**Hand-over after the customer visit: six-axis motion platform**

Test labs and builders of small simulators want a Stewart platform, a top carried on six electric legs, to shake and tilt equipment. They bolt their own rig on top and expect to service the machine themselves. We plan 60 a year.

**What it has to do**
- Carry 200 kg, with its centre of mass 300 mm above the top, and stand 0.5 g sideways.
- From the middle position, each motion alone: ±65 mm up and down, ±70 mm sideways in any direction, ±10° about each axis. Vertical speed 200 mm/s.
- Come down to 630 mm or less above the floor, because rigs are slid on from a trolley.
- Keep the load up when the power fails. A fault in one leg must stop all six.

**What it has to fit**
- Customers' rigs use M6 screws: a 5 × 5 grid at 50 mm pitch, and four on a 640 mm circle.
- The machine goes through a 900 mm door, with its leads tied in, and hangs on a small hoist: 200 kg at most without the rig.
- It stands on uneven concrete. Riggers use M12 floor anchors and can work only from above, with the machine in place.
- Supply is 230 V AC, with 2.4 kW of motor power. The control cabinet stands apart and is a separate order.

**Conditions and service**
- Dusty indoor halls, daily use.
- One person must be able to lift a replacement leg: 10 kg at most.

**Money and making**
- Works cost of €12,000 or less without the cabinet.
- We build it in our general machining and fabrication shop. Tooling for the whole product may cost €3,000 in total.

**Design reasoning**

## What the rig asks of one leg

The top with its joint blocks weighs about 54 kg, and the rods with the upper swivel shafts about 16 kg. In the middle position the legs lean 19.7°, so each carries (200 + 54 + 16) × 9.81 / (6 × cos 19.7°) = 469 N. Off centre the share is uneven: I estimate 0.9 kN at the edge of the working room, and 2.3 kN there with 0.5 g sideways. Both figures are still to be tested.

## Where the legs stand

The lower joints sit in pairs, 301 mm outward and 77 mm to each side. The upper ones sit at 283 and 63 mm, turned 60°. With the top's face at 647 mm each leg is 510 mm long, the middle of a 435 to 585 mm range. Heave of ±75 mm takes 440 to 581 mm.

| Choice | Option | At the brief's limits | Result |
|---|---|---|---|
| Motor | In line under the screw | Motor, shaft and brake, up to 151 mm, replace a 38 mm belt case. Even with 28 mm less stroke the shortest leg is 520 mm and the top stops at 658 mm | Too high |
| | Beside the barrel, by belt | Top comes down to 566 mm | Chosen |
| Joints | Ordinary rod ends | The screw's torque, up to 3.8 N m, twists the rod about 15° each way, until the ends' sides meet | Rod not held |
| | Universal joints | Two axes, each with its own bearings | Chosen |
| Screw lead | 10 mm | 500 mm/s, but 0.68 kN rated against 0.9 kN | Too weak |
| | 5 mm | 250 mm/s and 1.36 kN | Chosen |
| Base | Full triangle | 3 × 316 - 20 = 928 mm at its narrowest, with 20 mm corner radii | Won't pass the door |
| | Corners cut at 422 mm | 738 mm; 760 mm with the centred top's overhang | Chosen |

## Thrust through a leg

Six 400 W servo motors use the 2.4 kW. A 1:1 toothed belt turns a rolled Ø16 ball screw.

| Link in the chain | Gives or carries |
|---|---|
| Motor and screw, rated | 1.27 × 2π × 0.85 / 0.005 = 1.36 kN |
| Motor and screw, peak | 3.8 N m gives 4.06 kN |
| Belt, 15 mm wide | 3.8 / 0.0191 = 199 N at peak |
| Upper swivel shaft, Ø23.6 undercut | 4,060 × 61 / 1,290 = 192 MPa at peak |
| First upper swivel bearing | 4.06 × 99 / 32 = 12.6 kN at peak, to be checked against its static rating |
| Upper cross pin, Ø16 | 2,030 × 14.8 / 400 = 75 MPa at peak |

A matched pair of angular contact bearings takes the screw's thrust both ways; its rating under peak thrust and belt pull together, and under the 12 kN of an overrun, is still to be checked. The screw runs back under load, so every motor has a spring-applied brake.

The rod is free to turn in its barrel, because two universal joints already fix its angle. The controller corrects the small length change this causes.

## Joints that swing far enough

Each swivel shaft turns in two tapered roller bearings, back to back in a steel block. One block serves all twelve joints. The upper pins stand 51 mm from their blocks, against 34 mm below, so that the rod can swing 41° toward the block. Pins run in greased bronze bushes.

## When a leg leans outward

The belt case overhangs its lower block. Inside the working room a leg always leans inward: an 80 mm shift still leaves 2.9°. A wrong mix of strokes could tip it outward, so each foot fork holds a proximity switch that opens at 3° outward and stops all six drives. A polyurethane buffer meets the block at 5 to 7.4°, depending on the swivel. I estimate up to 2.3° of run-on, so the buffer may just be touched.

Buffers also stand 5 mm beyond both ends of each stroke. An overrun at full speed and peak thrust should squeeze one about 3 mm, with 12 kN. Behind, metal meets at 4 mm, so the squeeze must be measured before release.

## Standing on the floor

Levelled on its three jacks but not anchored, the loaded machine tips over a line 194 mm from the middle, at 365 × 0.194 / (200 × 0.947 + 54 × 0.62 + 54 × 0.3 + 57 × 0.07) = 0.29 g even when centred; the terms are payload, top, legs and base. It must be anchored. Three M12 anchors stand 388 mm out, 50 mm beyond the centred top's rim, and are drilled and set from above. Each passes through a hollow jack that is first screwed down to the floor, so the anchor can't bend the plate. 
The jacks also do the levelling. Their foot hexagons can be turned only from the side, where riggers can't work, so each jack has a 14 mm hexagon socket in its upper end. A long key goes in from above, through the pad hole. Its corners measure 16.2 mm, and the 14 mm core of an M16 thread would stop them. The pad holes are therefore tapped M20, with a 17.5 mm core, and take lifting eyes of that size.

A jack reaches 10 mm further down than on a flat floor, and 12 mm of its thread then still holds. Three ordinary feet take the machine as it is set down, and may hang clear once it is level. At 0.5 g two legs then bend the plate with about 2 × 2,300 × 87 / (345 × 12² / 6) = 48 MPa at the pad's inner edge; how far the base gives is still to be tested.

The key comes with the machine, and so do three washers, 35 mm wide and 5 mm thick, that carry the anchors' nuts across the M20 holes. An anchor fills its jack's socket, so levelling comes first. To level an anchored machine again, the jacks must be turned with a spanner from the side.

## Materials and processes at 60 a year

| Pieces | Material | Process, and what it asks |
|---|---|---|
| Top Ø676 × 15, base 12 thick, pads | S235 | Laser-cut flat, drilled, welded, powder-coated |
| Foot and anchor sockets | S235 | Sawn bar, tapped after welding |
| Anchor jacks | C45 | Turned; foot hexagon milled, key socket cut with a standard broach |
| Joint blocks | C45 | Milled; both bearing seats in one chucking |
| Swivel shafts | 42CrMo4 | Turned and milled |
| Cross pins | 42CrMo4 | Turned, hardened, ground; undercut for the wheel |
| Seal rings, spacers, pin caps | C45 | Turned |
| Foot and rod forks | C45 | Milled; ears reamed in line |
| Bushes, rod guides | Phosphor bronze | Turned, pressed in |
| Belt case, lid, bearing block, front cap | 6061 | Milled, anodised |
| Barrels, 64 mm square | 6063 | Extruded, bored and honed; solid corners take the M6 threads |
| Rods Ø35 | C45 tube | Turned, ground, chromed |
| Pistons, stop plates | 6061 | Turned, drilled |
| Pulleys | 6061 | Turned, teeth milled; one end open |
| Belt washers | Stainless 304 | Laser-cut |
| Nut plates | S235 | Laser-cut, tapped |
| Buffers | Polyurethane | Turned |
| Screw tip guides | Acetal | Turned |

The barrel's extrusion die is the only shaping tool: 360 barrels a year share it. Extruding, hardening, anodising and chroming go beyond a general shop and must be bought in. Plates 20 mm thick would add about 41 kg and break the mass limit.

The main bought parts are the motors with encoders, screws, belts, bearings, seals, switches, feet and fasteners.

## Leads

Each leg's motor and encoder leads are tied together beside the motor's foot and hang in a loop to a grommet in the base. The loop is at least 355 mm long, against an estimated need of 270 mm. Thirteen clips hold the leads up under the plate. Motor leads and encoder leads leave in separate conduits, each with its own plug.

## Building it, and changing a leg

1. Weld and coat the plates; fit feet, jacks and conduits, and clip up their leads.
2. Build the twelve joints; screw six to the base and six to the top.
3. Build each leg from the screw outward. The motor slides 2.5 mm inward to take the belt and 1.5 mm outward to tension it.
4. Pin the legs to the base, plug in their leads, set the switches and run the legs in.
5. Set the top on stands above them; run out and pin one leg at a time.
6. Wrap and tie the leads, level, anchor, and set the encoder zeros.

With the top held on stands, a leg comes away at its two cross pins, once its leads are unplugged.

## Check against the brief

| Target | Verdict |
|---|---|
| 200 kg payload | 0.9 kN estimated against 1.36 kN rated; to be tested |
| 0.5 g sideways | 2.3 kN estimated against 4.06 kN peak, anchored; to be tested. It exceeds the rated 1.36 kN, so how long the motors can give it without overheating must be worked out |
| ±65 mm, ±70 mm, ±10° | Met: ±75 mm, ±80 mm in any direction, ±12°, each alone |
| 200 mm/s vertical | Met: at least 250 mm/s |
| Lowered to 630 mm | Met: 566 mm |
| Load held, all legs stop | Brakes, and a common stop chain that the separate cabinet must contain; to be tested. Each brake must be specified to hold more than 900 × 0.005 / (2π) = 0.72 N m |
| M6 pattern | Met: 5 × 5 at 50 mm, and four at 320 mm radius |
| 900 mm door | Met: 760 mm over base and centred top, which leaves 140 mm for the tied-in leads |
| 200 kg | Met by estimate: 165 kg |
| Uneven floor, M12 anchors from above | Met for the first set-up: the jacks are turned from above and reach 10 mm further down than on a flat floor; the anchors then go in through them from above, outside the centred top's rim. Levelling an anchored machine again takes a spanner from the side, so that stays open: the jack needs a wider socket, and the pad a wider hole, for a hollow key round the anchor, or the buyer must be asked for side access |
| 230 V, 2.4 kW | Met: 6 × 400 W |
| Dust | Wipers, lip seals and O-rings; to be tested |
| Daily use | Not shown: the life of screws, belts, bearings and shaft undercuts must be calculated for a load cycle to be asked of the buyer |
| Leg of 10 kg | Met by estimate: about 7 kg |
| €12,000 | Not costed; served by rolled screws, laser-cut plates, six like legs and one joint block. Parts and shop hours must be priced before release |
| €3,000 tooling | Not costed; served by using a single die, for which a quote is needed, as for any fixtures |

Trade-offs I accept:
- Combined motions get less travel: their shares of the single limits may add up to one at most.
- Stroke mixes outside the working room may ask 1.8 kN at rest, above the rated thrust. The cabinet's controller must be set to refuse them.
- The motor body is laid out at 91 mm; a catalogue motor with brake may be 30 mm longer, and stands free beside the barrel.
- The encoders' turn count depends on a battery. If it is lost, all six legs are homed together on their rear buffers.

design.py (build123d, millimetres) builds the pieces and their assembly, and ends with product, the parts list, where each made piece names the folder of its shop programs. Its other words: bodies: what moves as one, the first standing still; joins: how the copies of a body hold; joints: a tree, each at 0 in the pose drawn; stops: copies that meet at the end of a range; loops: pins that close a linkage; couples: gears, screws, belts and cables; cables: drawn only; order: each copy with the way it comes from, and how far; show: about six seconds of the product at work; stands: false if it is held, hung or bolted down; mounted: what a wall, door or bench holds; carries: the load of its use; yearly: how many are made in a year; spec: the ratings, loads, sizes and flows of such a product; drives: what moves each axis; tools: tool points with their payload. Part 1 of 3:

FILE: design.py
"""Six-axis electric Stewart motion platform: six fold-back servo cylinders between twelve universal joints."""
import math
from functools import cache
from itertools import pairwise

from build123d import *


# ------------------------------------------------------------------ standard sizes
PITCH = {2: 0.4, 3: 0.5, 4: 0.7, 5: 0.8, 6: 1.0, 8: 1.25, 12: 1.75, 16: 2.0}
TAP_DRILL = {2: 1.6, 3: 2.5, 4: 3.3, 5: 4.2, 6: 5.0, 8: 6.8, 12: 10.2, 16: 14.0}
CLEARANCE = {2: 2.4, 3: 3.4, 4: 4.5, 5: 5.5, 6: 6.6}
COUNTERBORE = {4: (8, 4.5), 6: (11, 6.5)}  # diameter, depth
COUNTERSINK = (11.2, 2.85)  # ISO 10642 M5: diameter, depth
CAP_HEAD = {2: (3.8, 1.5), 4: (7, 3), 5: (8.5, 4), 6: (10, 5)}  # ISO 4762: diameter, key
HEXAGON = {5: 8, 12: 18}  # across flats
FINE, RELIEF = 1.5, 3  # pitch of the large fine threads, and width of their relief grooves
LEAD_IN, SLIP, PRESS = 0.5, 0.04, 0.05  # chamfer; off a sliding shaft; onto a pressed one
OVERSIZE = 0.03  # of a reamer, for a hole that slips over a dowel or shrinks when its bush is pressed in

# ------------------------------------------------------------------ base and top
BASE_UNDER, BASE_T = 60, 12  # height of the feet
BASE_TOP = BASE_UNDER + BASE_T
LONG_SIDE, SHORT_SIDE, BASE_CORNER = 316, 422, 20  # from the middle to each side; corner radius
CORNERS = (-30, 90, 210)
CENTRE_HOLE, BASE_TAP_SQUARE = 95, 200
GROMMET_AT, GROMMET_HOLE, GROMMET_D, GROMMET_LIP = (264, 157), 26, 36, 3
FOOT_AT, FOOT_D, FOOT_T = (292, -110), 60, 8  # one at each corner: outward, and to the side
SOCKET_D, SOCKET_H, SOCKET_TAP = 30, 30, 20
# At each corner, between the two blocks and outside the top's rim, an M12 floor anchor is drilled, set and tightened from above, through pad, plate and a hollow jack.
ANCHOR_R, ANCHOR_HOLE, LIFTING_EYE = 388, 26, 20  # the pad's hole is tapped for an eye bolt DIN 580, and its core lets the jack's key through
ANCHOR_JACK, ANCHOR_JACK_L, ANCHOR_SOCKET_D = 24, 52, 40  # M24 x 1.5; screwed down to the floor, it keeps the anchor from bending the plate
ANCHOR_FOOT, ANCHOR_FOOT_T = 41, 12  # the jack's hexagon: across flats, height
ANCHOR_BORE, ANCHOR_KEY, ANCHOR_KEY_DEPTH, ANCHOR_KEY_GROOVE = 14, 14, 12, 17  # the jack is turned from above by a hexagon socket in its top; the groove under it frees the broach's chips
TOP_D, TOP_T, PLATE_EDGE, UNDER_EDGE = 676, 15, 1, 0.5  # both plates are chamfered on top, and their lower edges are broken
GRID_PITCH, GRID_COUNT, GRID_ANGLE, RIM_HOLE_R, GRID_MOUTH = 50, 5, -30, 320, 7  # the M6 payload holes are countersunk
PAD_T, PAD_W, PAD_MARGIN, PAD_CORNER, PAD_TAP = 15, 72, 1, 3, 10.5
POWER_D, ENCODER_D, EARTH_D, HARNESS_D, LOOM_END = 6.5, 5.5, 4, 12, 16
TAPE_SHORT, TAPE_SWEEP = 40, (1.4, 1.7)  # a motor's two leads are taped together from their tie to so far short of the battery box; how wide they sweep from the one and to the other
TAPE_TURNS, TAPE_PITCH, TAPE_RIDGE = 7, 8, 1.6  # a loom's last length, over its grommet, is taped in ridges
CONDUIT_D, CONDUIT_BORE, RIB_PITCH, RIB_DEPTH, SLEEVE_D, CUFF = 28, 23, 5, 1.3, 31, 15
SLEEVE_SEAM, SLEEVE_SEAM_AT = 2, 30  # the sleeve's lapped closure stands so proud, so many degrees from its top
ELBOWS_AT = [(-236, -101, -50), (-268, 28, 80)]  # x, y and heading of the motor leads' elbow and of the encoder leads'
ELBOW_THREAD, ELBOW_UNDER, ELBOW_COLLAR, ELBOW_BEND, ELBOW_D, ELBOW_BORE, SOCKET_OUT = 32, 8, 4, 28, 31, 25, 35  # M32 swept conduit elbows
ELBOW_HOLE, ELBOW_H, ELBOW_REACH = ELBOW_THREAD + 0.5, ELBOW_COLLAR + ELBOW_BEND, ELBOW_BEND + CUFF + 3
CLAW_AT, CLAW_W, CLAW_H = 8, 2.6, 0.5  # a fitting's claw ring, which catches in a corrugation
EARTH_AT, UNDER_TAP = (-270, -160), 7  # on bare metal under the base; depth of the M5 threads there
LEAD_CLIP_D, LEAD_CLIP_W, LEAD_CLIP_T, LEAD_CLIP_EYE = POWER_D + ENCODER_D, 12, 2, 14  # rubber-lined clips DIN 3016: bore, width, wall, from bore to screw
# They hold each leg's two leads up against the base, 150 mm apart at most; leg 5's grommet lies beside the elbows
LEAD_CLIPS_AT = [[(90, -190), (0, -115), (-110, -60)], [(205, 40), (70, 75), (-20, 65), (-105, 15)], [(75, 200), (-25, 125), (-120, 60)], [(-155, 175), (-170, 115)], [], [(-130, -165)]]
HOOD, HOOD_CORNER, HOOD_NECK = (73, 43, 52), 4, 24  # size 10B hood of the motor plug: width, thickness, length; length of its conduit fitting
ENCODER_END = [(2, 36), (24, 36), (25, 42), (48, 42), (49, 39)]  # the round encoder plug: along, diameter

# ------------------------------------------------------------------ universal joints; x runs from the cross pin along the swivel
LOWER_AT, UPPER_AT = (301, 77), (283, 63)  # joint centres: outward, and to each side
LOWER_SETBACK, UPPER_SETBACK = 34, 51  # from the pin to the block's face; the upper lets its fork swing 42 degrees
BLOCK_L, BLOCK_W, BLOCK_BEVEL = 68, 50, 10
AXIS_H = BLOCK_W / 2
FLANGE_W, FLANGE_T, FLANGE_ROW, FLANGE_PITCH = 90, 10, 35, 24
BLOCK_SCREWS = [(BLOCK_L / 2 + i * FLANGE_PITCH, s * FLANGE_ROW) for s in (-1, 1) for i in (-1, 0, 1)]
BLOCK_DOWELS = [(BLOCK_L / 2 + s * FLANGE_PITCH / 2, s * FLANGE_ROW) for s in (-1, 1)]
DOWEL_D, DOWEL_L, DOWEL_HOLE, DOWEL_MOUTH = 5, 12, 6.5, 6.4
TAPER_BORE, TAPER_D, TAPER_W, CUP_W, CUP_SHOULDER = 25, 42, 12, 9, 39  # tapered roller bearings 32905, back to back
RING_THREAD, RING_L, RING_GRIP, RING_SPANNER = 45, 10, 7, 37  # threaded ring that clamps the cups and shuts the block
SPACER_L, NECK_D, COLLAR_D, SEAL_W, SWIVEL_SEAL_D = 20, 25, 30, 4, 37
SPACER_STOCK = 0.8  # the inner spacer is turned so much longer, and ground to its own pair of bearings, 0.02 under their measured gap
UNDERCUT_R, UNDERCUT_DEPTH, UNDERCUT_W = 1, 0.7, 3.5  # at the shaft's bearing shoulder, where 2.3 kN on the upper pin bend it with 110 MPa
SWIVEL_NUT, SCREW_NUT = (TAPER_BORE, 38, 9), (12, 22, 5.4)  # self-locking bearing nuts: thread, outside, height
TAPER_1 = RING_L  # these from the block's face
TAPER_2 = TAPER_1 + TAPER_W + SPACER_L
TAPER_END = TAPER_2 + TAPER_W
CUP_START, CUP_END = TAPER_1 + TAPER_W - CUP_W, TAPER_2 + CUP_W
SHAFT_END = TAPER_END + 10
KNUCKLE_W, KNUCKLE_TAIL, FORK_GAP = 24, 13.5, 27
LOWER_R, UPPER_R = 15, 20  # of ears and knuckles
LOWER_FORK_W, UPPER_FORK_W = 47, 58
PIN_D, PIN_HEAD_D, PIN_HEAD_T, PIN_CAP_T, PIN_TAP, PIN_SCREW_L = 16, 22, 3, 4, 10, 12
PIN_SHANK, PIN_NIP = PIN_D - 0.02, 0.1  # ground for the ears' H7; short of the fork's width, so that head and cap clamp the ears
PIN_UNDERCUT_R, PIN_UNDERCUT = 0.5, [(PIN_D - 0.4, 0), (PIN_D - 0.4, 1), (PIN_SHANK, 2)]  # under the head, for the grinding wheel's edge
KEEPER_D, KEEPER_L, KEEPER_AT, KEEPER_SUNK, KEEPER_NOTCH = 2, 6, 10, 3.5, 2.1  # a dowel in either ear stands in a notch of the pin's head
BUSH_D, BUSH_L, BUSH_FLANGE = 19, 11, 1.3  # the bore as it is reamed in line once a knuckle's two bushes are pressed in; the flanges run free between the clamped ears
NIPPLE, NIPPLE_TAP, GREASE_WAY, GREASE_PORT = 6, 7, 4, 2  # a nipple in the pin's head feeds the middle of each bush
BUSH_GROOVE_W, BUSH_GROOVE_D = 2, PIN_D + 1

# ------------------------------------------------------------------ cylinder; z runs up the leg from the lower pin, x toward the motor
FOOT_FLANGE, FOOT_UNDER, FOOT_FLOOR, FOOT_CORNER = (60, 68), 32, 18, 5
FOOT_SCREWS = [(i * 24, j * 27.5) for i in (-1, 1) for j in (-1, 1)]
FOOT_PILOT_D, FOOT_PILOT_BORE, FOOT_PILOT_H, FOOT_TAP = 24, 16, 2, 12
HOUSING_Z, HOUSING_H, LID_T = 42, 28, 10
LID_Z = HOUSING_Z + HOUSING_H
DECK_Z = LID_Z + LID_T
HOUSING_BACK, HOUSING_FRONT, HOUSING_W, HOUSING_CORNER = -43, 111, 78, 3
WELL_W, WELL_SPARE, WELL_FLOOR, LID_TAP = 45, 2, 7, 9  # the spare length is for the belt's take-up
LID_SCREWS = [(x, s * 34) for x in (-37, 38, 104) for s in (-1, 1)]
# A leg that leans outward brings its belt housing down on its block. A proximity switch in the foot fork looks at the block's face, whatever the swivel does, and stops all drives first.
SWITCH_D, SWITCH_L, SWITCH_RANGE, SWITCH_Z, SWITCH_TRIP = 6.5, 45, 3, 24, 3  # it is slid in its bore until it opens at 3 degrees, and clamped by a set screw
SWITCH_NOSE = (LOWER_SETBACK - SWITCH_Z * math.sin(math.radians(SWITCH_TRIP))) / math.cos(math.radians(SWITCH_TRIP)) - SWITCH_RANGE
SWITCH_BORE, SWITCH_LEAD_D = 6.6, 3
CHANNEL_START, CHANNEL_Y, CHANNEL_W, CHANNEL_DEPTH, CHANNEL_MOUTH = -35, -21, 3.4, 3.5, 11  # its lead is bedded in silicone in a channel under the housing
LEAN_BUFFER_D, LEAN_BUFFER_H, LEAN_BUFFER_X = 36, 7, 90  # snapped in under the housing; it meets the block at 5 to 7.4 degrees, as the swivel stands, and metal follows 2 degrees on
BELT_PITCH, BELT_TEETH, BELT_W, BELT_BACK, TEETH = 5, 55, 15, 1.7, 24  # HTD 275-5M on two like pulleys
MOTOR_X = (BELT_TEETH - TEETH) * BELT_PITCH / 2
PULLEY_D = TEETH * BELT_PITCH / math.pi - 1.14
GROOVE_DEPTH, GROOVE_R, GROOVE_FLANK, TOOTH_TIP_R = 2.2, 1.55, 6, 0.45  # the HTD 5M tooth gap
BELT_TOOTH_H, BELT_TOOTH_W = 2.05, 3.05
PULLEY_Z, PULLEY_W, RIM_D, RIM_T, HUB_D, MOTOR_HUB = 52, 16, 42, 1.2, 18, (26, 24.5)
HUB_LOCK_Z = (PULLEY_W + RIM_T + MOTOR_HUB[1]) / 2
MOTOR_W, MOTOR_CORNER, MOTOR_FLANGE, MOTOR_L, COVER_L, CROWN = 60, 5, 8, 74, 14, (48, 3)
MOTOR_PILOT, MOTOR_SHAFT, MOTOR_SHAFT_L, MOTOR_CIRCLE = 50, 14, 30, 70  # the face of a 60 mm servo motor
MOTOR_SCREWS = [(i * MOTOR_CIRCLE / 8 ** 0.5, j * MOTOR_CIRCLE / 8 ** 0.5) for i in (-1, 1) for j in (-1, 1)]
COVER_SCREWS = [(26, 12), (-12, 26), (-26, -12), (12, -26)]
COVER_EDGE, PRY_NOTCH, PRY_AT = 0.8, (5, 1.5, 2.5), 16  # a notch in each side of the frame, under the cover's seam: width, depth, height
POWER_PLUG_Z, ENCODER_PLUG_Z = 60, 81  # above the motor's face
POWER_PLUG, ENCODER_PLUG = (26, 25, 12, 8), (30, 13, 11, 2)  # width, height, how far it stands off, corner
GRIP_GROOVE, GRIP_PITCH = (7, 1.6), 10  # two grooves in each flank of the power plug: length, width
PLUG_SCREW_Y, PLUG_WEB, PLUG_TAP = 8.5, 8, 5  # two M2 screws hold each plug
TAKE_UP, TAKE_UP_MIDDLE = 4, -0.5  # the motor slides 2.5 in to take the belt and 1.5 out to tension it
NUT_PLATE, NUT_PLATE_T, NUT_PLATE_CORNER, NUT_PLATE_BORE = (60, 57.5), 6, 4, MOTOR_PILOT + 1  # a tapped steel frame slides with it under the lid and takes its four screws
NUT_POCKET, NUT_POCKET_DEPTH = (NUT_PLATE[0] + TAKE_UP + 0.5, NUT_PLATE[1] + 0.5), 7
JACK_Z, JACK_TAP = 16, 12
THRUST_BORE, THRUST_D, THRUST_W, THRUST_PILOT, THRUST_SHOULDER = 12, 32, 10, 2, 26  # a matched pair of 7201 B, back to back, which takes its preload when the rings are clamped
THRUST_Z = DECK_Z - THRUST_PILOT
THRUST_TOP = THRUST_Z + 2 * THRUST_W
THRUST_SHIM = (THRUST_D - 0.1, 22, 0.5)  # its thickness is picked so that the tie screws just clamp the outer rings
SEAL_SLEEVE_L = 16  # the screw's seal runs on a ground sleeve, clear of the ball track
HUB_H = THRUST_Z - PULLEY_Z
BARREL_W, BARREL_CORNER, BARREL_L, BARREL_BORE, TIE, TIE_TAP = 64, 5, 238, 52, 25, 16
TIES = [(i * TIE, j * TIE) for i in (-1, 1) for j in (-1, 1)]
SLOT_AT, SLOT_MOUTH, SLOT_W, SLOT_LIP, SLOT_DEPTH = 15, 4.4, 6.4, 1.6, 4.5  # sensor slots in the two side faces
SIDE_FLUTES, END_FLUTES = [(21.5, 1.6, 0.6)], [(17.5, 2.6, 1.3), (22, 1.6, 0.6)]  # place, width, depth
BORE_MOUTH = (1.4, 1.2)  # the honed bore's lead-in for the guide strips: wider by, length
SEAT_H, SEAT_SPIGOT, SEAT_THROAT, SCREW_SEAL_D, SCREW_SEAL_TOP = 33, 3, 18, 24, 24
BARREL_Z = DECK_Z + SEAT_H
GREASE_Z = BARREL_L / 2
CAP_Z, CAP_T, CAP_BOSS, CAP_SPIGOT, CAP_EDGE = BARREL_Z + BARREL_L, 14, (50, 2), 8, 0.8
SPIGOT_D = BARREL_BORE - SLIP
O_RING, O_GROOVE = (55, 1.5), (56.6, 2.1, 1.15)  # bore, cord; mean diameter, width, depth
GUIDE_D, GUIDE_L, WIPER_D, WIPER_SEAT = 39, 16, 42, 4
# An overrun at full speed and peak thrust (6 J, 4.1 kN) squeezes either polyurethane buffer about 3 mm, with 12 kN; metal meets at 4 mm behind and 6 in front
REAR_BUFFER, FRONT_BUFFER = (42, 22, 12), (48, 37, 9)  # outside, bore, height
REAR_FLOOR, REAR_POCKET = 28, 47  # the rear one stands on the bearing block's metal, in a pocket that lets it bulge
STOP_PLATE = (51, 18, 5)  # under the ball nut, flush with its screws, it meets the rear buffer: outside, bore, height
BUFFER_SEAT, BEAD, BEAD_W = 3, 0.35, 1.2  # each buffer snaps into a groove at the foot of its seat
BEAD_GROOVE = (2 * BEAD + 0.2, BEAD_W + 0.3)  # wider than the seat by, height
SCREW_D, SCREW_LEAD, SCREW_FOOT, SCREW_TOP, TIP_D, TIP_L = 16, 5, 43.4, 330, 10, 10  # rolled ball screw 1605
CLIP_GROOVE, CLIP_D, CLIP_T, CLIP_Z = 8, 16, 1, SCREW_TOP + TIP_L + 0.1  # E-clip DIN 6799 over the tip guide
NUT_D, NUT_L, NUT_FLANGE_D, NUT_FLANGE_T, NUT_FLATS, NUT_CIRCLE = 28, 38, 48, 10, 40, 38  # DIN 69051 flange nut
NUT_SCREWS = [(NUT_CIRCLE / 2 * math.cos(math.radians(a)), NUT_CIRCLE / 2 * math.sin(math.radians(a))) for a in (-45, 0, 45, 135, 180, 225)]
PISTON_D, PISTON_L, PISTON_SEAT, PISTON_TAP, PISTON_LOCK_Z = 51, 42, 29, 12, 37.5
STRIP_ROOT, STRIP_T, STRIP_W, STRIPS_AT = 48.9, 1.5, 6, (3, 27)
MAGNET_ROOT, MAGNET_T, MAGNET_W, MAGNET_AT = 47, 1.7, 4, 16  # for switches that a customer may put in the barrel's slots
ROD_D, ROD_BORE, ROD_L, ROD_THREAD, ROD_LOCK = 35, 25, 216, 33, 5  # its set screw stays clear of the wiper even on a squeezed buffer
ROD_VENT = 2  # joins the rod's hollow to the barrel
STUD_PILOT, STUD_PILOT_L, STUD_THREAD, STUD_L = 28, 10, 27, 22  # the fork's own stud is screwed into the rod, which a split clamp holds meanwhile
FORK_DROP, FORK_FLOOR, FORK_ROUND = 50, 35, 5
ROD_Z = -FORK_DROP - ROD_L  # these three from the upper pin
PISTON_Z = ROD_Z - PISTON_SEAT
NUT_Z = PISTON_Z - NUT_FLANGE_T
SHORTEST, STROKE, OVERRUN = 435, 150, 5  # pin to pin, and what is left at each end to the buffers
# From upright: all that any mix of the six strokes asks before a lean buffer meets its block, which ends the lower pin's outward swing. No metal meets within them.
LOWER_SWIVEL, LOWER_INWARD, UPPER_SWING, UPPER_SWIVEL = (-48, 48), -43, (-41, 35), (-57, 57)
# The working room: each of these alone, or together as long as their shares add up to one at most; that takes legs of 440 to 581 and leaves a lower pin 6 degrees short of its switch.
# All six axes at once can have 25 mm and 4 degrees each.
MIDDLE_HEIGHT, WORK_HEAVE, WORK_SHIFT, WORK_TURN = 647, 75, 80, 12
MOTOR_NM, MOTOR_PEAK_NM, MOTOR_RPM, EFFICIENCY = 1.27, 3.8, 3000, 0.85
PAYLOAD_KG = 200

# ------------------------------------------------------------------ pose of the top: shift, height of its face, and roll, pitch, yaw
TOP_SHIFT, TOP_HEIGHT, TOP_TURN = (-17, 42), 612, (-0.7, -1.1, 3)

# ------------------------------------------------------------------ sections of turned pieces: (diameter, height[, chamfer]), from the bottom up
BLOCK_BORE = [(RING_THREAD, 0), (RING_THREAD, RING_GRIP + 1), (RING_THREAD + 0.4, RING_GRIP + 1), (RING_THREAD + 0.4, RING_GRIP + 1 + RELIEF), (TAPER_D, RING_GRIP + 1 + RELIEF, LEAD_IN),
              (TAPER_D, CUP_END), (CUP_SHOULDER, CUP_END), (CUP_SHOULDER, SHAFT_END + 1.5)]
UNDERCUT_D = TAPER_BORE - 2 * UNDERCUT_DEPTH
SHAFT_COLLAR = [(NECK_D, -5), (COLLAR_D, 0), (COLLAR_D, TAPER_1, LEAD_IN)]
SHAFT_UNDERCUT = [(UNDERCUT_D, TAPER_1), (UNDERCUT_D, TAPER_1 + 1.5 * UNDERCUT_R), (TAPER_BORE, TAPER_1 + UNDERCUT_W)]
SHAFT_RELIEF = [(TAPER_BORE, TAPER_END + 1 - RELIEF), (TAPER_BORE - 2.3, TAPER_END + 1 - RELIEF), (TAPER_BORE - 2.3, TAPER_END + 1), (TAPER_BORE, TAPER_END + 1)]
SHAFT_STEM = [*SHAFT_COLLAR, *SHAFT_UNDERCUT, *SHAFT_RELIEF, (TAPER_BORE, SHAFT_END, 1)]
ANCHOR_JACK_OUT = [(ANCHOR_JACK - 2.3, ANCHOR_FOOT_T), (ANCHOR_JACK - 2.3, ANCHOR_FOOT_T + RELIEF), (ANCHOR_JACK, ANCHOR_FOOT_T + RELIEF), (ANCHOR_JACK, ANCHOR_JACK_L, 1)]
ANCHOR_KEY_Z = ANCHOR_JACK_L - ANCHOR_KEY_DEPTH
ANCHOR_JACK_IN = [(ANCHOR_BORE, 0), (ANCHOR_BORE, ANCHOR_KEY_Z - RELIEF), (ANCHOR_KEY_GROOVE, ANCHOR_KEY_Z - RELIEF), (ANCHOR_KEY_GROOVE, ANCHOR_KEY_Z),
                  (ANCHOR_KEY + 0.4, ANCHOR_KEY_Z), (ANCHOR_KEY + 0.4, ANCHOR_JACK_L, 1.2)]
RING_OUT = [(RING_THREAD, 0, 1), (RING_THREAD, RING_GRIP, 1), (TAPER_D - 0.5, RING_GRIP), (TAPER_D - 0.5, CUP_START, 0.3)]
RING_IN = [(COLLAR_D + 1, 0), (COLLAR_D + 1, RING_L - SEAL_W - 1), (SWIVEL_SEAL_D, RING_L - SEAL_W - 1), (SWIVEL_SEAL_D, RING_L - 1), (CUP_SHOULDER, RING_L - 1), (CUP_SHOULDER, CUP_START)]
OUTER_SPACER, INNER_SPACER = (TAPER_D - 0.2, 36, SPACER_L), (31, TAPER_BORE + 0.2, SPACER_L)
ROD_GUIDE, TIP_GUIDE = (GUIDE_D + PRESS, ROD_D + PRESS, GUIDE_L), (ROD_BORE - 0.4, TIP_D + 0.1, TIP_L)
PIN_CAP_OUT, PIN_CAP_IN = [(PIN_HEAD_D, 0), (PIN_HEAD_D, PIN_CAP_T, 0.8)], [(CLEARANCE[5], 0), (CLEARANCE[5], PIN_CAP_T - COUNTERSINK[1]), (COUNTERSINK[0], PIN_CAP_T)]
PISTON_GROOVES = [(STRIP_ROOT, STRIPS_AT[0], STRIP_W), (MAGNET_ROOT, MAGNET_AT, MAGNET_W), (STRIP_ROOT, STRIPS_AT[1], STRIP_W)]
PISTON_OUT = [(PISTON_D, 0, LEAD_IN), *[p for root, z, w in PISTON_GROOVES for p in ((PISTON_D, z), (root, z), (root, z + w), (PISTON_D, z + w))], (PISTON_D, PISTON_L, LEAD_IN)]
PISTON_IN = [(NUT_D, 0, LEAD_IN), (NUT_D, PISTON_SEAT), (ROD_THREAD + 0.4, PISTON_SEAT), (ROD_THREAD + 0.4, PISTON_SEAT + RELIEF), (ROD_THREAD, PISTON_SEAT + RELIEF), (ROD_THREAD, PISTON_L)]
ROD_GRIP, ROD_GROUND = PISTON_L - PISTON_SEAT, ROD_D - 0.08  # hard chrome brings it to 35 f7
ROD_OUT = [(ROD_THREAD, 0, 1), (ROD_THREAD, ROD_GRIP), (ROD_THREAD - 2.3, ROD_GRIP), (ROD_THREAD - 2.3, ROD_GRIP + RELIEF), (ROD_GROUND, ROD_GRIP + RELIEF, LEAD_IN), (ROD_GROUND, ROD_L, LEAD_IN)]
ROD_IN = [(ROD_BORE, 0), (ROD_BORE, ROD_L - STUD_L - RELIEF), (STUD_THREAD + 0.4, ROD_L - STUD_L - RELIEF), (STUD_THREAD + 0.4, ROD_L - STUD_L), (STUD_THREAD, ROD_L - STUD_L),
          (STUD_THREAD, ROD_L - STUD_PILOT_L - 1), (STUD_PILOT, ROD_L - STUD_PILOT_L - 1), (STUD_PILOT, ROD_L, LEAD_IN)]
STUD_END, STUD_PILOT_Z, STUD_LOCK_Z = -FORK_DROP - STUD_L, -FORK_DROP - STUD_PILOT_L, -FORK_DROP - ROD_LOCK  # from the upper pin
STUD_GROOVE = (STUD_PILOT - 4, STUD_LOCK_Z - 2.5, STUD_LOCK_Z + 2.5)  # root, from, to: it takes the tip of the set screw, which then lies under the rod's face
STUD_RELIEF = (STUD_THREAD - 2.3, STUD_PILOT_Z - RELIEF, STUD_PILOT_Z)
STUD_OUT = [(STUD_THREAD, STUD_END, 1), (STUD_THREAD, STUD_RELIEF[1]), *[(STUD_RELIEF[0], z) for z in STUD_RELIEF[1:]], (STUD_PILOT - SLIP, STUD_PILOT_Z),
            (STUD_PILOT - SLIP, STUD_GROOVE[1]), *[(STUD_GROOVE[0], z) for z in STUD_GROOVE[1:]], (STUD_PILOT - SLIP, STUD_GROOVE[2]), (STUD_PILOT - SLIP, -FORK_DROP)]
PULLEY_OUT = [(PULLEY_D, 0), (PULLEY_D, PULLEY_W), (RIM_D, PULLEY_W), (RIM_D, PULLEY_W + RIM_T)]
MOTOR_PULLEY_OUT = [*PULLEY_OUT, (MOTOR_HUB[0], PULLEY_W + RIM_T), (*MOTOR_HUB, 0.3)]
SCREW_PULLEY_OUT = [*PULLEY_OUT, (HUB_D, PULLEY_W + RIM_T), (HUB_D, HUB_H, 0.3)]
BELT_WASHER = (RIM_D, THRUST_BORE + 0.2, RIM_T)
MOTOR_KEY, SCREW_KEY = (5, 14, 2.3), (4, 14, 1.8)  # DIN 6885: width, length, depth in the hub
SEAT_DEPTH = THRUST_TOP + THRUST_SHIM[2] - DECK_Z
SEAT_BORE = [(THRUST_D, 0, LEAD_IN), (THRUST_D, SEAT_DEPTH), (SCREW_SEAL_D, SEAT_DEPTH, LEAD_IN), (SCREW_SEAL_D, SCREW_SEAL_TOP), (SEAT_THROAT, SCREW_SEAL_TOP), (SEAT_THROAT, REAR_FLOOR),
             (REAR_BUFFER[0] + BEAD_GROOVE[0], REAR_FLOOR), (REAR_BUFFER[0] + BEAD_GROOVE[0], REAR_FLOOR + BEAD_GROOVE[1]), (REAR_BUFFER[0], REAR_FLOOR + BEAD_GROOVE[1]),
             (REAR_BUFFER[0], REAR_FLOOR + BUFFER_SEAT, LEAD_IN), (REAR_POCKET, REAR_FLOOR + BUFFER_SEAT), (REAR_POCKET, SEAT_H + SEAT_SPIGOT)]
LEAN_SEAT = [(LEAN_BUFFER_D, 0, LEAD_IN), (LEAN_BUFFER_D, BUFFER_SEAT - BEAD_GROOVE[1]), (LEAN_BUFFER_D + BEAD_GROOVE[0], BUFFER_SEAT - BEAD_GROOVE[1]), (LEAN_BUFFER_D + BEAD_GROOVE[0], BUFFER_SEAT)]
BARREL_IN = [(BARREL_BORE + BORE_MOUTH[0], 0), (BARREL_BORE, BORE_MOUTH[1]), (BARREL_BORE, BARREL_L - BORE_MOUTH[1]), (BARREL_BORE + BORE_MOUTH[0], BARREL_L)]
BUSH_GROOVE_Z = BUSH_FLANGE + BUSH_L / 2
GUIDE_Z, CAP_H = BUFFER_SEAT - CAP_SPIGOT, CAP_T + CAP_BOSS[1]
CAP_BORE = [(FRONT_BUFFER[0], -CAP_SPIGOT, LEAD_IN), (FRONT_BUFFER[0], GUIDE_Z - BEAD_GROOVE[1]), (FRONT_BUFFER[0] + BEAD_GROOVE[0], GUIDE_Z - BEAD_GROOVE[1]), (FRONT_BUFFER[0] + BEAD_GROOVE[0], GUIDE_Z),
            (GUIDE_D, GUIDE_Z, LEAD_IN), (GUIDE_D, GUIDE_Z + GUIDE_L), (ROD_D + 1, GUIDE_Z + GUIDE_L), (ROD_D + 1, CAP_H - WIPER_SEAT), (WIPER_D, CAP_H - WIPER_SEAT), (WIPER_D, CAP_H, LEAD_IN)]


def sleeve_section(outside, bore, height, edge=0.3):
    return [(outside, 0, edge), (outside, height, edge)], [(bore, 0, edge), (bore, height, edge)]


def stem_section(setback):
    return [(d, z + setback, *edge) for d, z, *edge in SHAFT_STEM]


def bush_section(r):
    bore, (low, high) = PIN_D + OVERSIZE, (BUSH_GROOVE_Z + s * BUSH_GROOVE_W / 2 for s in (-1, 1))
    return ([(2 * r - 1, 0), (2 * r - 1, BUSH_FLANGE), (BUSH_D + PRESS, BUSH_FLANGE), (BUSH_D + PRESS, BUSH_FLANGE + BUSH_L, LEAD_IN)],
            [(bore, 0, 0.3), (bore, low), (BUSH_GROOVE_D, low), (BUSH_GROOVE_D, high), (bore, high), (bore, BUSH_FLANGE + BUSH_L, 0.3)])


def pin_section(width):
    return [(PIN_HEAD_D, -PIN_HEAD_T, 0.8), (PIN_HEAD_D, 0), *PIN_UNDERCUT, (PIN_SHANK, width - PIN_NIP, 0.8)]


def grease_ports(width):
    """From the pin's head to the middle of each bush."""
    return [(width + s * (KNUCKLE_W - BUSH_L)) / 2 for s in (-1, 1)]


def beaded_section(outside, height):
    return [(outside + 2 * BEAD, 0, LEAD_IN), (outside + 2 * BEAD, BEAD_W), (outside - 0.1, BEAD_W), (outside - 0.1, height, LEAD_IN)]


def buffer_section(outside, bore, height):
    return beaded_section(outside, height), [(bore, 0, LEAD_IN), (bore, height, LEAD_IN)]


# ------------------------------------------------------------------ sketches and cutters
def chamfered(outside, inside=None):
    """The corners of a half section as (radius, height), with its chamfers worked in."""
    inside = inside or [(0, outside[0][1]), (0, outside[-1][1])]
    loop, points = [*outside, *inside[::-1]], []
    for k, (d, z, *edge) in enumerate(loop):
        here = Vector(d / 2, z)
        towards = [(Vector(n[0] / 2, n[1]) - here).normalized() * edge[0] for n in (loop[k - 1], loop[(k + 1) % len(loop)])] if edge else [Vector()]
        points += [((here + t).X, (here + t).Y) for t in towards]
    return points


def half_section(outside, inside=None, plane=Plane.XZ):
    with BuildSketch(plane) as s:
        Polygon(*chamfered(outside, inside), align=None)
    return s.sketch


def bore_points(inside):
    """The corners of a bore's wall, from the top down, with its lead-ins."""
    wall = 2 * max(d for d, *_ in inside)
    return chamfered([(wall, inside[0][1]), (wall, inside[-1][1])], inside)[2:]


def bore_section(inside, plane=Plane.XZ):
    with BuildSketch(plane) as s:
        Polygon(*bore_points(inside)[::-1], (0, inside[-1][1]), (0, inside[0][1]), align=None)
    return s.sketch


ABOUT_X = Plane((0, 0, 0), x_dir=(0, 1, 0), z_dir=(0, 0, -1))  # for sections that turn about x
ON_FLOOR = (Align.CENTER, Align.CENTER, Align.MIN)


@cache
def cutter(*steps, point=False):
    """A stepped hole that goes down from z = 0: (diameter, depth) for each step; point: it ends in the drill's cone."""
    tops = [0, *(depth for _, depth in steps)]
    outline = [p for (d, depth), top in zip(steps, tops) for p in ((d, -top), (d, -depth))][::-1]
    tip = -steps[-1][1] - point * steps[-1][0] / 2 * math.tan(math.radians(20))
    with BuildPart() as p:
        revolve(half_section(outline, [(0, tip), (0, 0)]), Axis.Z)
    return p.part


def drilled_depth(d, depth):
    return depth + 2 * PITCH[d]


def tapped(d, depth):
    return cutter((d, depth), (TAP_DRILL[d], drilled_depth(d, depth)), point=True)


def counterbored(d, depth):
    return cutter(COUNTERBORE[d], (CLEARANCE[d], depth))


def countersink(d):
    with BuildPart() as p:
        Cone(0, d / 2, d / 2, align=(Align.CENTER, Align.CENTER, Align.MAX))
    return p.part


def holes(tool, points, z=0.0, up=False):
    """Sinks a cutter at each point of the face at height z: downward, or up from an underside."""
    with Locations(*[Pos(x, y, z) * Rot(180 * up, 0, 0) for x, y in points]):
        add(tool, mode=Mode.SUBTRACT)


def turned(point, angle):
    v = Vector(*point).rotate(Axis.Z, angle)
    return (v.X, v.Y, v.Z)[:len(point)]


LEGS = [(corner, side) for corner in CORNERS for side in (-1, 1)]
GROMMETS = [turned((GROMMET_AT[0], side * GROMMET_AT[1]), corner) for corner, side in LEGS]
BASE_TAPS = [(i * BASE_TAP_SQUARE / 2, j * BASE_TAP_SQUARE / 2) for i in (-1, 1) for j in (-1, 1)]
ELBOW_HOLES = [(x, y) for x, y, _ in ELBOWS_AT]
ANCHORS = [turned((ANCHOR_R, 0), corner) for corner in CORNERS]
PAD_MIDDLE = LOWER_AT[0] + LOWER_SETBACK + BLOCK_L / 2
PAD_ANCHOR = (ANCHOR_R - PAD_MIDDLE, 0)
GRID = [turned(((i - GRID_COUNT // 2) * GRID_PITCH, (j - GRID_COUNT // 2) * GRID_PITCH), GRID_ANGLE) for i in range(GRID_COUNT) for j in range(GRID_COUNT)]
RIM_HOLES = [turned((RIM_HOLE_R, 0), GRID_ANGLE + 90 * k) for k in range(4)]


def lead_clips(k):
    """The clips of a leg: each lies along its leads, from the grommet toward the elbows."""
    stops = [Vector(*p) for p in (GROMMETS[k], *LEAD_CLIPS_AT[k], [sum(v) / 2 for v in zip(*ELBOW_HOLES)])]
    return [Plane((b.X, b.Y, BASE_UNDER), x_dir=(b - a).normalized() + (c - b).normalized(), z_dir=(0, 0, -1)).location for a, b, c in zip(stops, stops[1:], stops[2:])]


LEAD_CLIPS = [place for k in range(len(LEGS)) for place in lead_clips(k)]
UNDER_TAPS = [EARTH_AT, *[tuple((place * Pos(0, LEAD_CLIP_EYE)).position)[:2] for place in LEAD_CLIPS]]


def pad_length(spread):
    return 2 * (spread + PAD_MARGIN) + FLANGE_W


def pad_points(points, spread):
    """The holes of two blocks, from the middle of their pad."""
    return [(x - BLOCK_L / 2, y + s * spread) for s in (-1, 1) for x, y in points]


# ------------------------------------------------------------------ base and top
def base_outline():
    with BuildSketch() as s:
        RegularPolygon(LONG_SIDE, 3, major_radius=False, rotation=CORNERS[1])
        RegularPolygon(SHORT_SIDE, 3, major_radius=False, rotation=CORNERS[1] + 60, mode=Mode.INTERSECT)
        fillet(s.vertices(), BASE_CORNER)
    return s.sketch


def make_base_plate():
    with BuildPart() as p:
        extrude(base_outline(), BASE_T)
        holes(cutter((CENTRE_HOLE, BASE_T)), [(0, 0)], BASE_T)
        chamfer(p.edges().group_by(Axis.Z)[-1], PLATE_EDGE)
        chamfer(p.edges().group_by(Axis.Z)[0], UNDER_EDGE)
        holes(cutter((GROMMET_HOLE, BASE_T)), GROMMETS, BASE_T)
        holes(cutter((6, BASE_T)), BASE_TAPS, BASE_T)
        holes(cutter((ELBOW_HOLE, BASE_T)), ELBOW_HOLES, BASE_T)  # M32 conduit fittings
        holes(cutter((ANCHOR_HOLE, BASE_T)), ANCHORS, BASE_T)
        holes(tapped(5, UNDER_TAP), UNDER_TAPS, up=True)
    return p.part


def make_top_plate():
    with BuildPart() as p:
        Cylinder(TOP_D / 2, TOP_T, align=ON_FLOOR)
        chamfer(p.edges().group_by(Axis.Z)[-1], PLATE_EDGE)
        chamfer(p.edges().group_by(Axis.Z)[0], UNDER_EDGE)
        holes(cutter((6, TOP_T)), GRID + RIM_HOLES, TOP_T)
        holes(countersink(GRID_MOUTH), GRID + RIM_HOLES, TOP_T)
    return p.part


def make_pad(spread):
    with BuildPart() as p:
        with BuildSketch():
            RectangleRounded(PAD_W, pad_length(spread), PAD_CORNER)
        extrude(amount=PAD_T)
        holes(tapped(6, PAD_TAP), pad_points(BLOCK_SCREWS, spread), PAD_T)
        holes(cutter((DOWEL_D, DOWEL_HOLE + 1), point=True), pad_points(BLOCK_DOWELS, spread), PAD_T)
    return p.part


def make_base_pad():
    with BuildPart() as p:
        add(make_pad(LOWER_AT[1]))
        holes(cutter((LIFTING_EYE, PAD_T)), [PAD_ANCHOR], PAD_T)
    return p.part


def make_top_pad():
    return make_pad(UPPER_AT[1])


def make_foot_socket():
    with BuildPart() as p:
        Cylinder(SOCKET_D / 2, SOCKET_H, align=ON_FLOOR)
        holes(tapped(12, SOCKET_TAP), [(0, 0)], up=True)
    return p.part


def make_anchor_socket():
    with BuildPart() as p:
        Cylinder(ANCHOR_SOCKET_D / 2, SOCKET_H, align=ON_FLOOR)
        holes(cutter((ANCHOR_JACK, SOCKET_H)), [(0, 0)], SOCKET_H)
    return p.part


def make_anchor_jack():
    with BuildPart() as p:
        extrude(hexagon(ANCHOR_FOOT, 0), ANCHOR_FOOT_T)
        revolve(half_section(ANCHOR_JACK_OUT), Axis.Z)
        revolve(bore_section(ANCHOR_JACK_IN), Axis.Z, mode=Mode.SUBTRACT)
        extrude(hexagon(ANCHOR_KEY, ANCHOR_JACK_L), -ANCHOR_KEY_DEPTH - RELIEF / 2, mode=Mode.SUBTRACT)
    return p.part


# ------------------------------------------------------------------ universal joints
def make_joint_block():
    with BuildPart() as p:
        with BuildSketch(Plane.YZ) as s:
            Rectangle(BLOCK_W, BLOCK_W)
            chamfer(s.vertices().group_by(Axis.Y)[-1], BLOCK_BEVEL)
            with Locations((0, FLANGE_T / 2 - AXIS_H)):
                Rectangle(FLANGE_W, FLANGE_T)
        extrude(amount=BLOCK_L)
        revolve(bore_section(BLOCK_BORE, ABOUT_X), Axis.X, mode=Mode.SUBTRACT)
        holes(counterbored(6, FLANGE_T), BLOCK_SCREWS, FLANGE_T - AXIS_H)
        holes(cutter((DOWEL_D + OVERSIZE, DOWEL_HOLE), (DOWEL_D - 0.2, DOWEL_HOLE + 1), point=True), BLOCK_DOWELS, -AXIS_H, up=True)
        holes(countersink(DOWEL_MOUTH), BLOCK_DOWELS, -AXIS_H, up=True)
    return p.part


def knuckle_outline(r):
    """Round about the pin, with two tangents that run back to the neck."""
    lean = math.atan2(KNUCKLE_TAIL, r + 1) + math.acos(r / math.hypot(r + 1, KNUCKLE_TAIL))
    x, z = r * math.cos(lean), r * math.sin(lean)
    with BuildSketch(Plane.XZ) as s:
        with BuildLine():
            ThreePointArc((x, z), (-r, 0), (x, -z))
            Polyline((x, -z), (r + 1, -KNUCKLE_TAIL), (r + 1, KNUCKLE_TAIL), (x, z))
        make_face()
    return s.sketch


def make_swivel_shaft(r, setback):
    with BuildPart() as p:
        extrude(knuckle_outline(r), KNUCKLE_W / 2, both=True)
        with BuildSketch(ABOUT_X) as stem:
            Polygon(*chamfered([(NECK_D, r + 1), *stem_section(setback)]), align=None)
            fillet(stem.vertices().sort_by_distance((UNDERCUT_D / 2, setback + TAPER_1))[0], UNDERCUT_R)
        revolve(axis=Axis.X)
        add(pin_hole(BUSH_D, KNUCKLE_W), mode=Mode.SUBTRACT)
    return p.part


def make_lower_shaft():
    return make_swivel_shaft(LOWER_R, LOWER_SETBACK)


def make_upper_shaft():
    return make_swivel_shaft(UPPER_R, UPPER_SETBACK)


def make_round(outside, inside=None):
    with BuildPart() as p:
        revolve(half_section(outside, inside), Axis.Z)
    return p.part


RING_HOLES = [turned((RING_SPANNER / 2, 0), 45 + 90 * k) for k in range(4)]  # for a face spanner
RING_HOLE = (4, 3)


def make_seal_ring():
    with BuildPart() as p:
        revolve(half_section(RING_OUT, RING_IN), Axis.Z)
        holes(cutter(RING_HOLE, point=True), RING_HOLES, up=True)
    return p.part


def make_outer_spacer():
    return make_round(*sleeve_section(*OUTER_SPACER))


def make_inner_spacer():
    return make_round(*sleeve_section(*INNER_SPACER))


def make_lower_bush():
    return make_round(*bush_section(LOWER_R))


def make_upper_bush():
    return make_round(*bush_section(UPPER_R))


def make_pin(width):
    with BuildPart() as p:
        with BuildSketch(Plane.XZ) as s:
            Polygon(*chamfered(pin_section(width)), align=None)
            fillet(s.vertices().sort_by_distance((PIN_UNDERCUT[0][0] / 2, 0))[0], PIN_UNDERCUT_R)
        revolve(axis=Axis.Z)
        holes(tapped(5, PIN_TAP), [(0, 0)], width - PIN_NIP)
        holes(tapped(NIPPLE, NIPPLE_TAP), [(0, 0)], -PIN_HEAD_T, up=True)
        holes(cutter((GREASE_WAY, PIN_HEAD_T + grease_ports(width)[1] + GREASE_PORT / 2), point=True), [(0, 0)], -PIN_HEAD_T, up=True)
        with Locations(*[(0, 0, z) for z in grease_ports(width)]):  # across the leg, where the pin carries no load
            Cylinder(GREASE_PORT / 2, PIN_D, rotation=(0, 90, 0), mode=Mode.SUBTRACT)
        with BuildSketch():
            with Locations((0, KEEPER_AT + KEEPER_D)):
                SlotCenterToCenter(2 * KEEPER_D, KEEPER_NOTCH, rotation=90)
        extrude(amount=-PIN_HEAD_T, mode=Mode.SUBTRACT)
    return p.part


def make_lower_pin():
    return make_pin(LOWER_FORK_W)


def make_upper_pin():
    return make_pin(UPPER_FORK_W)


def make_pin_cap():
    return make_round(PIN_CAP_OUT, PIN_CAP_IN)


def ear_outline(r, reach):
    """Round about the pin, and straight from there to the height reach."""
    with BuildSketch(Plane.XZ) as s:
        Circle(r)
        with Locations((0, reach / 2)):
            Rectangle(2 * r, abs(reach))
    return s.sketch


def pin_hole(d, width):
    """Right through, with a lead-in at both mouths."""
    with BuildPart() as p:
        revolve(bore_section([(d, -width / 2, LEAD_IN), (d, width / 2, LEAD_IN)], Plane.XY), Axis.Y)
    return p.part


def keeper_holes(width, z):
    """One in each ear, as the pins go in from the left and from the right."""
    with Locations(*[Pos(0, s * width / 2, z) * Rot(-90 * s, 0, 0) for s in (-1, 1)]):
        add(cutter((KEEPER_D, KEEPER_SUNK), (KEEPER_D - 0.1, KEEPER_SUNK + 1), point=True), mode=Mode.SUBTRACT)


def make_foot_fork():
    with BuildPart() as p:
        extrude(ear_outline(LOWER_R, FOOT_UNDER), LOWER_FORK_W / 2, both=True)
        Box(2 * LOWER_R, FORK_GAP, 2 * FOOT_FLOOR, mode=Mode.SUBTRACT)
        with Locations(Pos(LOWER_R, 0, SWITCH_Z) * Rot(0, 90, 0)):  # for the lean switch
            add(cutter((SWITCH_BORE, 2 * LOWER_R)), mode=Mode.SUBTRACT)
        with Locations(Pos(0, LOWER_FORK_W / 2, SWITCH_Z) * Rot(-90, 0, 0)):  # its set screw
            add(cutter((4, LOWER_FORK_W / 2)), mode=Mode.SUBTRACT)
        with BuildSketch(Plane.XY.offset(FOOT_UNDER)):
            RectangleRounded(*FOOT_FLANGE, FOOT_CORNER)
        extrude(amount=HOUSING_Z - FOOT_UNDER)
        revolve(half_section([(FOOT_PILOT_D - SLIP, HOUSING_Z), (FOOT_PILOT_D - SLIP, HOUSING_Z + FOOT_PILOT_H, LEAD_IN)]), Axis.Z)
        holes(cutter((FOOT_PILOT_BORE, FOOT_PILOT_H)), [(0, 0)], HOUSING_Z + FOOT_PILOT_H)  # room for the screw's end
        add(pin_hole(PIN_D, LOWER_FORK_W), mode=Mode.SUBTRACT)
        keeper_holes(LOWER_FORK_W, KEEPER_AT)
        holes(cutter((CLEARANCE[6], HOUSING_Z - FOOT_UNDER)), FOOT_SCREWS, HOUSING_Z)
    return p.part


def make_rod_fork():
    with BuildPart() as p:
        extrude(ear_outline(UPPER_R, -FORK_DROP), UPPER_FORK_W / 2, both=True)
        fillet(p.edges().filter_by(Axis.X).group_by(Axis.Z)[0], FORK_ROUND)
        Box(2 * UPPER_R, FORK_GAP, 2 * FORK_FLOOR, mode=Mode.SUBTRACT)
        add(pin_hole(PIN_D, UPPER_FORK_W), mode=Mode.SUBTRACT)
        keeper_holes(UPPER_FORK_W, -KEEPER_AT)
        revolve(half_section(STUD_OUT), Axis.Z)
    return p.part


# ------------------------------------------------------------------ cylinder
HOUSING_L, HOUSING_MIDDLE = HOUSING_FRONT - HOUSING_BACK, (HOUSING_FRONT + HOUSING_BACK) / 2
WELL_L = MOTOR_X + WELL_SPARE
MOTOR_SLOTS = [(MOTOR_X + TAKE_UP_MIDDLE + x, y) for x, y in MOTOR_SCREWS]


def housing_outline():
    with BuildSketch() as s:
        with Locations((HOUSING_MIDDLE, 0)):
            RectangleRounded(HOUSING_L, HOUSING_W, HOUSING_CORNER)
    return s.sketch


def make_belt_housing():
    with BuildPart() as p:
        extrude(housing_outline(), HOUSING_H)
        with BuildSketch(Plane.XY.offset(WELL_FLOOR)):
            with Locations((WELL_L / 2, 0)):
                SlotCenterToCenter(WELL_L, WELL_W)
        extrude(amount=HOUSING_H, mode=Mode.SUBTRACT)
        revolve(bore_section([(FOOT_PILOT_D, 0, LEAD_IN), (FOOT_PILOT_D, WELL_FLOOR)]), Axis.Z, mode=Mode.SUBTRACT)
        with BuildSketch():
            with Locations((CHANNEL_START, CHANNEL_Y)):
                Circle(CHANNEL_MOUTH / 2)
                Rectangle(HOUSING_L, CHANNEL_W, align=(Align.MIN, Align.CENTER))
        extrude(amount=CHANNEL_DEPTH, mode=Mode.SUBTRACT)
        revolve(bore_section(LEAN_SEAT, Plane.XZ.shift_origin((LEAN_BUFFER_X, 0, 0))), Axis((LEAN_BUFFER_X, 0, 0), (0, 0, 1)), mode=Mode.SUBTRACT)
        holes(tapped(6, FOOT_TAP), FOOT_SCREWS, up=True)
        holes(tapped(4, LID_TAP), LID_SCREWS, HOUSING_H)
    return p.part

def make_housing_lid():
    with BuildPart() as p:
        extrude(housing_outline(), LID_T)
        with BuildSketch():
            with Locations((MOTOR_X + TAKE_UP_MIDDLE, 0)):
                SlotCenterToCenter(TAKE_UP, MOTOR_PILOT)
            with Locations(*MOTOR_SLOTS):
                SlotCenterToCenter(TAKE_UP, CLEARANCE[5])
        extrude(amount=LID_T, mode=Mode.SUBTRACT)
        with BuildSketch():
            with Locations((MOTOR_X + TAKE_UP_MIDDLE, 0)):
                RectangleRounded(*NUT_POCKET, NUT_PLATE_CORNER)
        extrude(amount=NUT_POCKET_DEPTH, mode=Mode.SUBTRACT)
        revolve(bore_section([(THRUST_SHOULDER, 0), (THRUST_SHOULDER, LID_T - THRUST_PILOT), (THRUST_D, LID_T - THRUST_PILOT), (THRUST_D, LID_T, LEAD_IN)]), Axis.Z, mode=Mode.SUBTRACT)
        holes(counterbored(4, LID_T), LID_SCREWS, LID_T)
        holes(counterbored(6, LID_T), TIES, up=True)
    return p.part


def make_nut_plate():
    with BuildPart() as p:
        with BuildSketch():
            RectangleRounded(*NUT_PLATE, NUT_PLATE_CORNER)
            Circle(NUT_PLATE_BORE / 2, mode=Mode.SUBTRACT)
        extrude(amount=NUT_PLATE_T)
        holes(cutter((5, NUT_PLATE_T)), MOTOR_SCREWS, NUT_PLATE_T)
    return p.part


def barrel_square():
    with BuildSketch() as s:
        RectangleRounded(BARREL_W, BARREL_W, BARREL_CORNER)
    return s.sketch


def o_ring_groove(z):
    mean, width, depth = O_GROOVE
    return half_section([(mean + width, z), (mean + width, z + depth)], [(mean - width, z), (mean - width, z + depth)])


def make_bearing_block():
    with BuildPart() as p:
        extrude(barrel_square(), SEAT_H)
        revolve(half_section([(SPIGOT_D, SEAT_H), (SPIGOT_D, SEAT_H + SEAT_SPIGOT, LEAD_IN)]), Axis.Z)
        revolve(bore_section(SEAT_BORE), Axis.Z, mode=Mode.SUBTRACT)
        revolve(o_ring_groove(SEAT_H - O_GROOVE[2]), Axis.Z, mode=Mode.SUBTRACT)
        holes(cutter((CLEARANCE[6], SEAT_H)), TIES, SEAT_H)
        with Locations(Pos(BARREL_W / 2, 0, JACK_Z) * Rot(0, 90, 0)):
            add(tapped(5, JACK_TAP), mode=Mode.SUBTRACT)
    return p.part


def barrel_section():
    """The extruded profile, without its bore."""
    face = BARREL_W / 2
    with BuildSketch() as s:
        add(barrel_square())
        with PolarLocations(0, 2):
            with Locations(*[(i * SLOT_AT, face) for i in (-1, 1)]):
                Rectangle(SLOT_MOUTH, 2 * SLOT_LIP, mode=Mode.SUBTRACT)
            with Locations(*[(i * SLOT_AT, face - (SLOT_LIP + SLOT_DEPTH) / 2) for i in (-1, 1)]):
                RectangleRounded(SLOT_W, SLOT_DEPTH - SLOT_LIP, 0.5, mode=Mode.SUBTRACT)
        for start, flutes in ((0, SIDE_FLUTES), (90, END_FLUTES)):
            for at, width, depth in flutes:
                r = (width ** 2 / 4 + depth ** 2) / (2 * depth)
                with PolarLocations(0, 2, start):
                    with Locations(*[(i * at, face - depth + r) for i in (-1, 1)]):
                        Circle(r, mode=Mode.SUBTRACT)
    return s.sketch


def make_barrel():
    with BuildPart() as p:
        extrude(barrel_section(), BARREL_L)
        revolve(bore_section(BARREL_IN), Axis.Z, mode=Mode.SUBTRACT)
        holes(tapped(6, TIE_TAP), TIES, BARREL_L)
        holes(tapped(6, TIE_TAP), TIES, up=True)
        with Locations(Pos(0, BARREL_W / 2, GREASE_Z) * Rot(-90, 0, 0)):  # M8 x 1 grease port
            add(cutter((8, BARREL_W / 4)), mode=Mode.SUBTRACT)
    return p.part


def make_front_cap():
    with BuildPart() as p:
        extrude(barrel_square(), CAP_T)
        chamfer(p.edges().group_by(Axis.Z)[-1], CAP_EDGE)
        revolve(half_section([(SPIGOT_D, -CAP_SPIGOT, LEAD_IN), (SPIGOT_D, 0)]), Axis.Z)
        revolve(half_section([(CAP_BOSS[0], CAP_T), (CAP_BOSS[0], CAP_H, 1)]), Axis.Z)
        revolve(bore_section(CAP_BORE), Axis.Z, mode=Mode.SUBTRACT)
        revolve(o_ring_groove(0), Axis.Z, mode=Mode.SUBTRACT)
        holes(counterbored(6, CAP_T), TIES, CAP_T)
    return p.part


def make_rod_guide():
    return make_round(*sleeve_section(*ROD_GUIDE, LEAD_IN))


def make_tip_guide():
    return make_round(*sleeve_section(*TIP_GUIDE, LEAD_IN))


def make_rear_buffer():
    return make_round(*buffer_section(*REAR_BUFFER))


def make_front_buffer():
    return make_round(*buffer_section(*FRONT_BUFFER))


def make_lean_buffer():
    return make_round(beaded_section(LEAN_BUFFER_D, LEAN_BUFFER_H))


def make_stop_plate():
    with BuildPart() as p:
        revolve(half_section(*sleeve_section(*STOP_PLATE)), Axis.Z)
        holes(cutter((CLEARANCE[5], STOP_PLATE[2])), NUT_SCREWS, up=True)
        holes(countersink(COUNTERSINK[0]), NUT_SCREWS, up=True)
    return p.part


def make_piston():
    with BuildPart() as p:
        revolve(half_section(PISTON_OUT, PISTON_IN), Axis.Z)
        holes(tapped(5, PISTON_TAP), NUT_SCREWS, up=True)
        with Locations(Pos(PISTON_D / 2, 0, PISTON_LOCK_Z) * Rot(0, 90, 0)):
            add(cutter((4, PISTON_D / 2)), mode=Mode.SUBTRACT)
    return p.part


def make_rod():
    with BuildPart() as p:
        revolve(half_section(ROD_OUT, ROD_IN), Axis.Z)
        with Locations(Pos(ROD_D / 2, 0, ROD_L - ROD_LOCK) * Rot(0, 90, 0)):
            add(cutter((4, ROD_D / 2)), mode=Mode.SUBTRACT)
        with Locations(Pos(ROD_D / 2, 0, ROD_GRIP + RELIEF / 2) * Rot(0, 90, 0)):
            add(cutter((ROD_VENT, ROD_D / 2)), mode=Mode.SUBTRACT)
    return p.part


GROOVE_CENTRE = PULLEY_D / 2 - GROOVE_DEPTH + GROOVE_R


def toothed_outline():
    """Round-bottomed gaps with flanks that open outward, and rounded tooth tips."""
    lean = math.radians(GROOVE_FLANK)
    x, y = GROOVE_CENTRE - GROOVE_R * math.sin(lean), GROOVE_R * math.cos(lean)
    far = (x + GROOVE_DEPTH * math.cos(lean), y + GROOVE_DEPTH * math.sin(lean))
    with BuildSketch() as gap:
        with BuildLine():
            ThreePointArc((x, y), (GROOVE_CENTRE - GROOVE_R, 0), (x, -y))
            Polyline((x, -y), (far[0], -far[1]), far, (x, y))
        make_face()
    with BuildSketch() as s:
        Circle(PULLEY_D / 2)
        with PolarLocations(0, TEETH):
            add(gap.sketch, mode=Mode.SUBTRACT)
        fillet([v for v in s.vertices() if math.hypot(v.X, v.Y) > PULLEY_D / 2 - 0.01], TOOTH_TIP_R)
    return s.sketch


def tooth_gaps():
    with BuildSketch() as s:
        Circle(RIM_D)
        add(toothed_outline(), mode=Mode.SUBTRACT)
    return s.sketch


def make_pulley(outside, bore, key):
    high = outside[-1][1]
    with BuildPart() as p:
        revolve(half_section([(RIM_D, 0), *outside[2:]], [(bore, 0, 0.3), (bore, high, 0.3)]), Axis.Z)
        extrude(tooth_gaps(), PULLEY_W, mode=Mode.SUBTRACT)
        Box(bore / 2 + key[2], key[0], high, align=(Align.MIN, Align.CENTER, Align.MIN), mode=Mode.SUBTRACT)
    return p.part


def make_screw_pulley():
    return make_pulley(SCREW_PULLEY_OUT, THRUST_BORE, SCREW_KEY)


def make_motor_pulley():
    with BuildPart() as p:
        add(make_pulley(MOTOR_PULLEY_OUT, MOTOR_SHAFT, MOTOR_KEY))
        with Locations(Pos(-MOTOR_HUB[0] / 2, 0, HUB_LOCK_Z) * Rot(0, -90, 0)):
            add(cutter((4, MOTOR_HUB[0] / 2)), mode=Mode.SUBTRACT)
    return p.part


def make_belt_washer():
    return make_sleeve(*BELT_WASHER)


# ------------------------------------------------------------------ bought parts
def hexagon(across, z):
    with BuildSketch(Plane.XY.offset(z)) as s:
        RegularPolygon(across / 2, 6, major_radius=False)
    return s.sketch


def make_cap_screw(d, length):
    head, key = CAP_HEAD[d]
    with BuildPart() as p:
        revolve(half_section([(d, -length, min(0.12 * d, 0.5)), (d, 0), (head, 0), (head, d, 0.1 * d)]), Axis.Z)
        extrude(hexagon(key, d), -0.55 * d, mode=Mode.SUBTRACT)
    return p.part


def make_countersunk_screw(length):
    with BuildPart() as p:
        revolve(half_section([(5, -length, 0.5), (5, -3.1), (COUNTERSINK[0], 0)]), Axis.Z)
        extrude(hexagon(3, 0), -2.2, mode=Mode.SUBTRACT)
    return p.part


def make_set_screw(length):
    with BuildPart() as p:
        revolve(half_section([(4, -length, 0.45), (4, 0)]), Axis.Z)
        extrude(hexagon(2, 0), -1.6, mode=Mode.SUBTRACT)
    return p.part


def make_cover_screw():
    with BuildPart() as p:
        revolve(half_section([(3, -20, 0.35), (3, 0), (5.6, 0), (5.6, 2.4, 1.2)]), Axis.Z)
        with Locations((0, 0, 2.4)), PolarLocations(0, 2, angular_range=180):
            Box(3, 0.7, 2.4, mode=Mode.SUBTRACT)
    return p.part
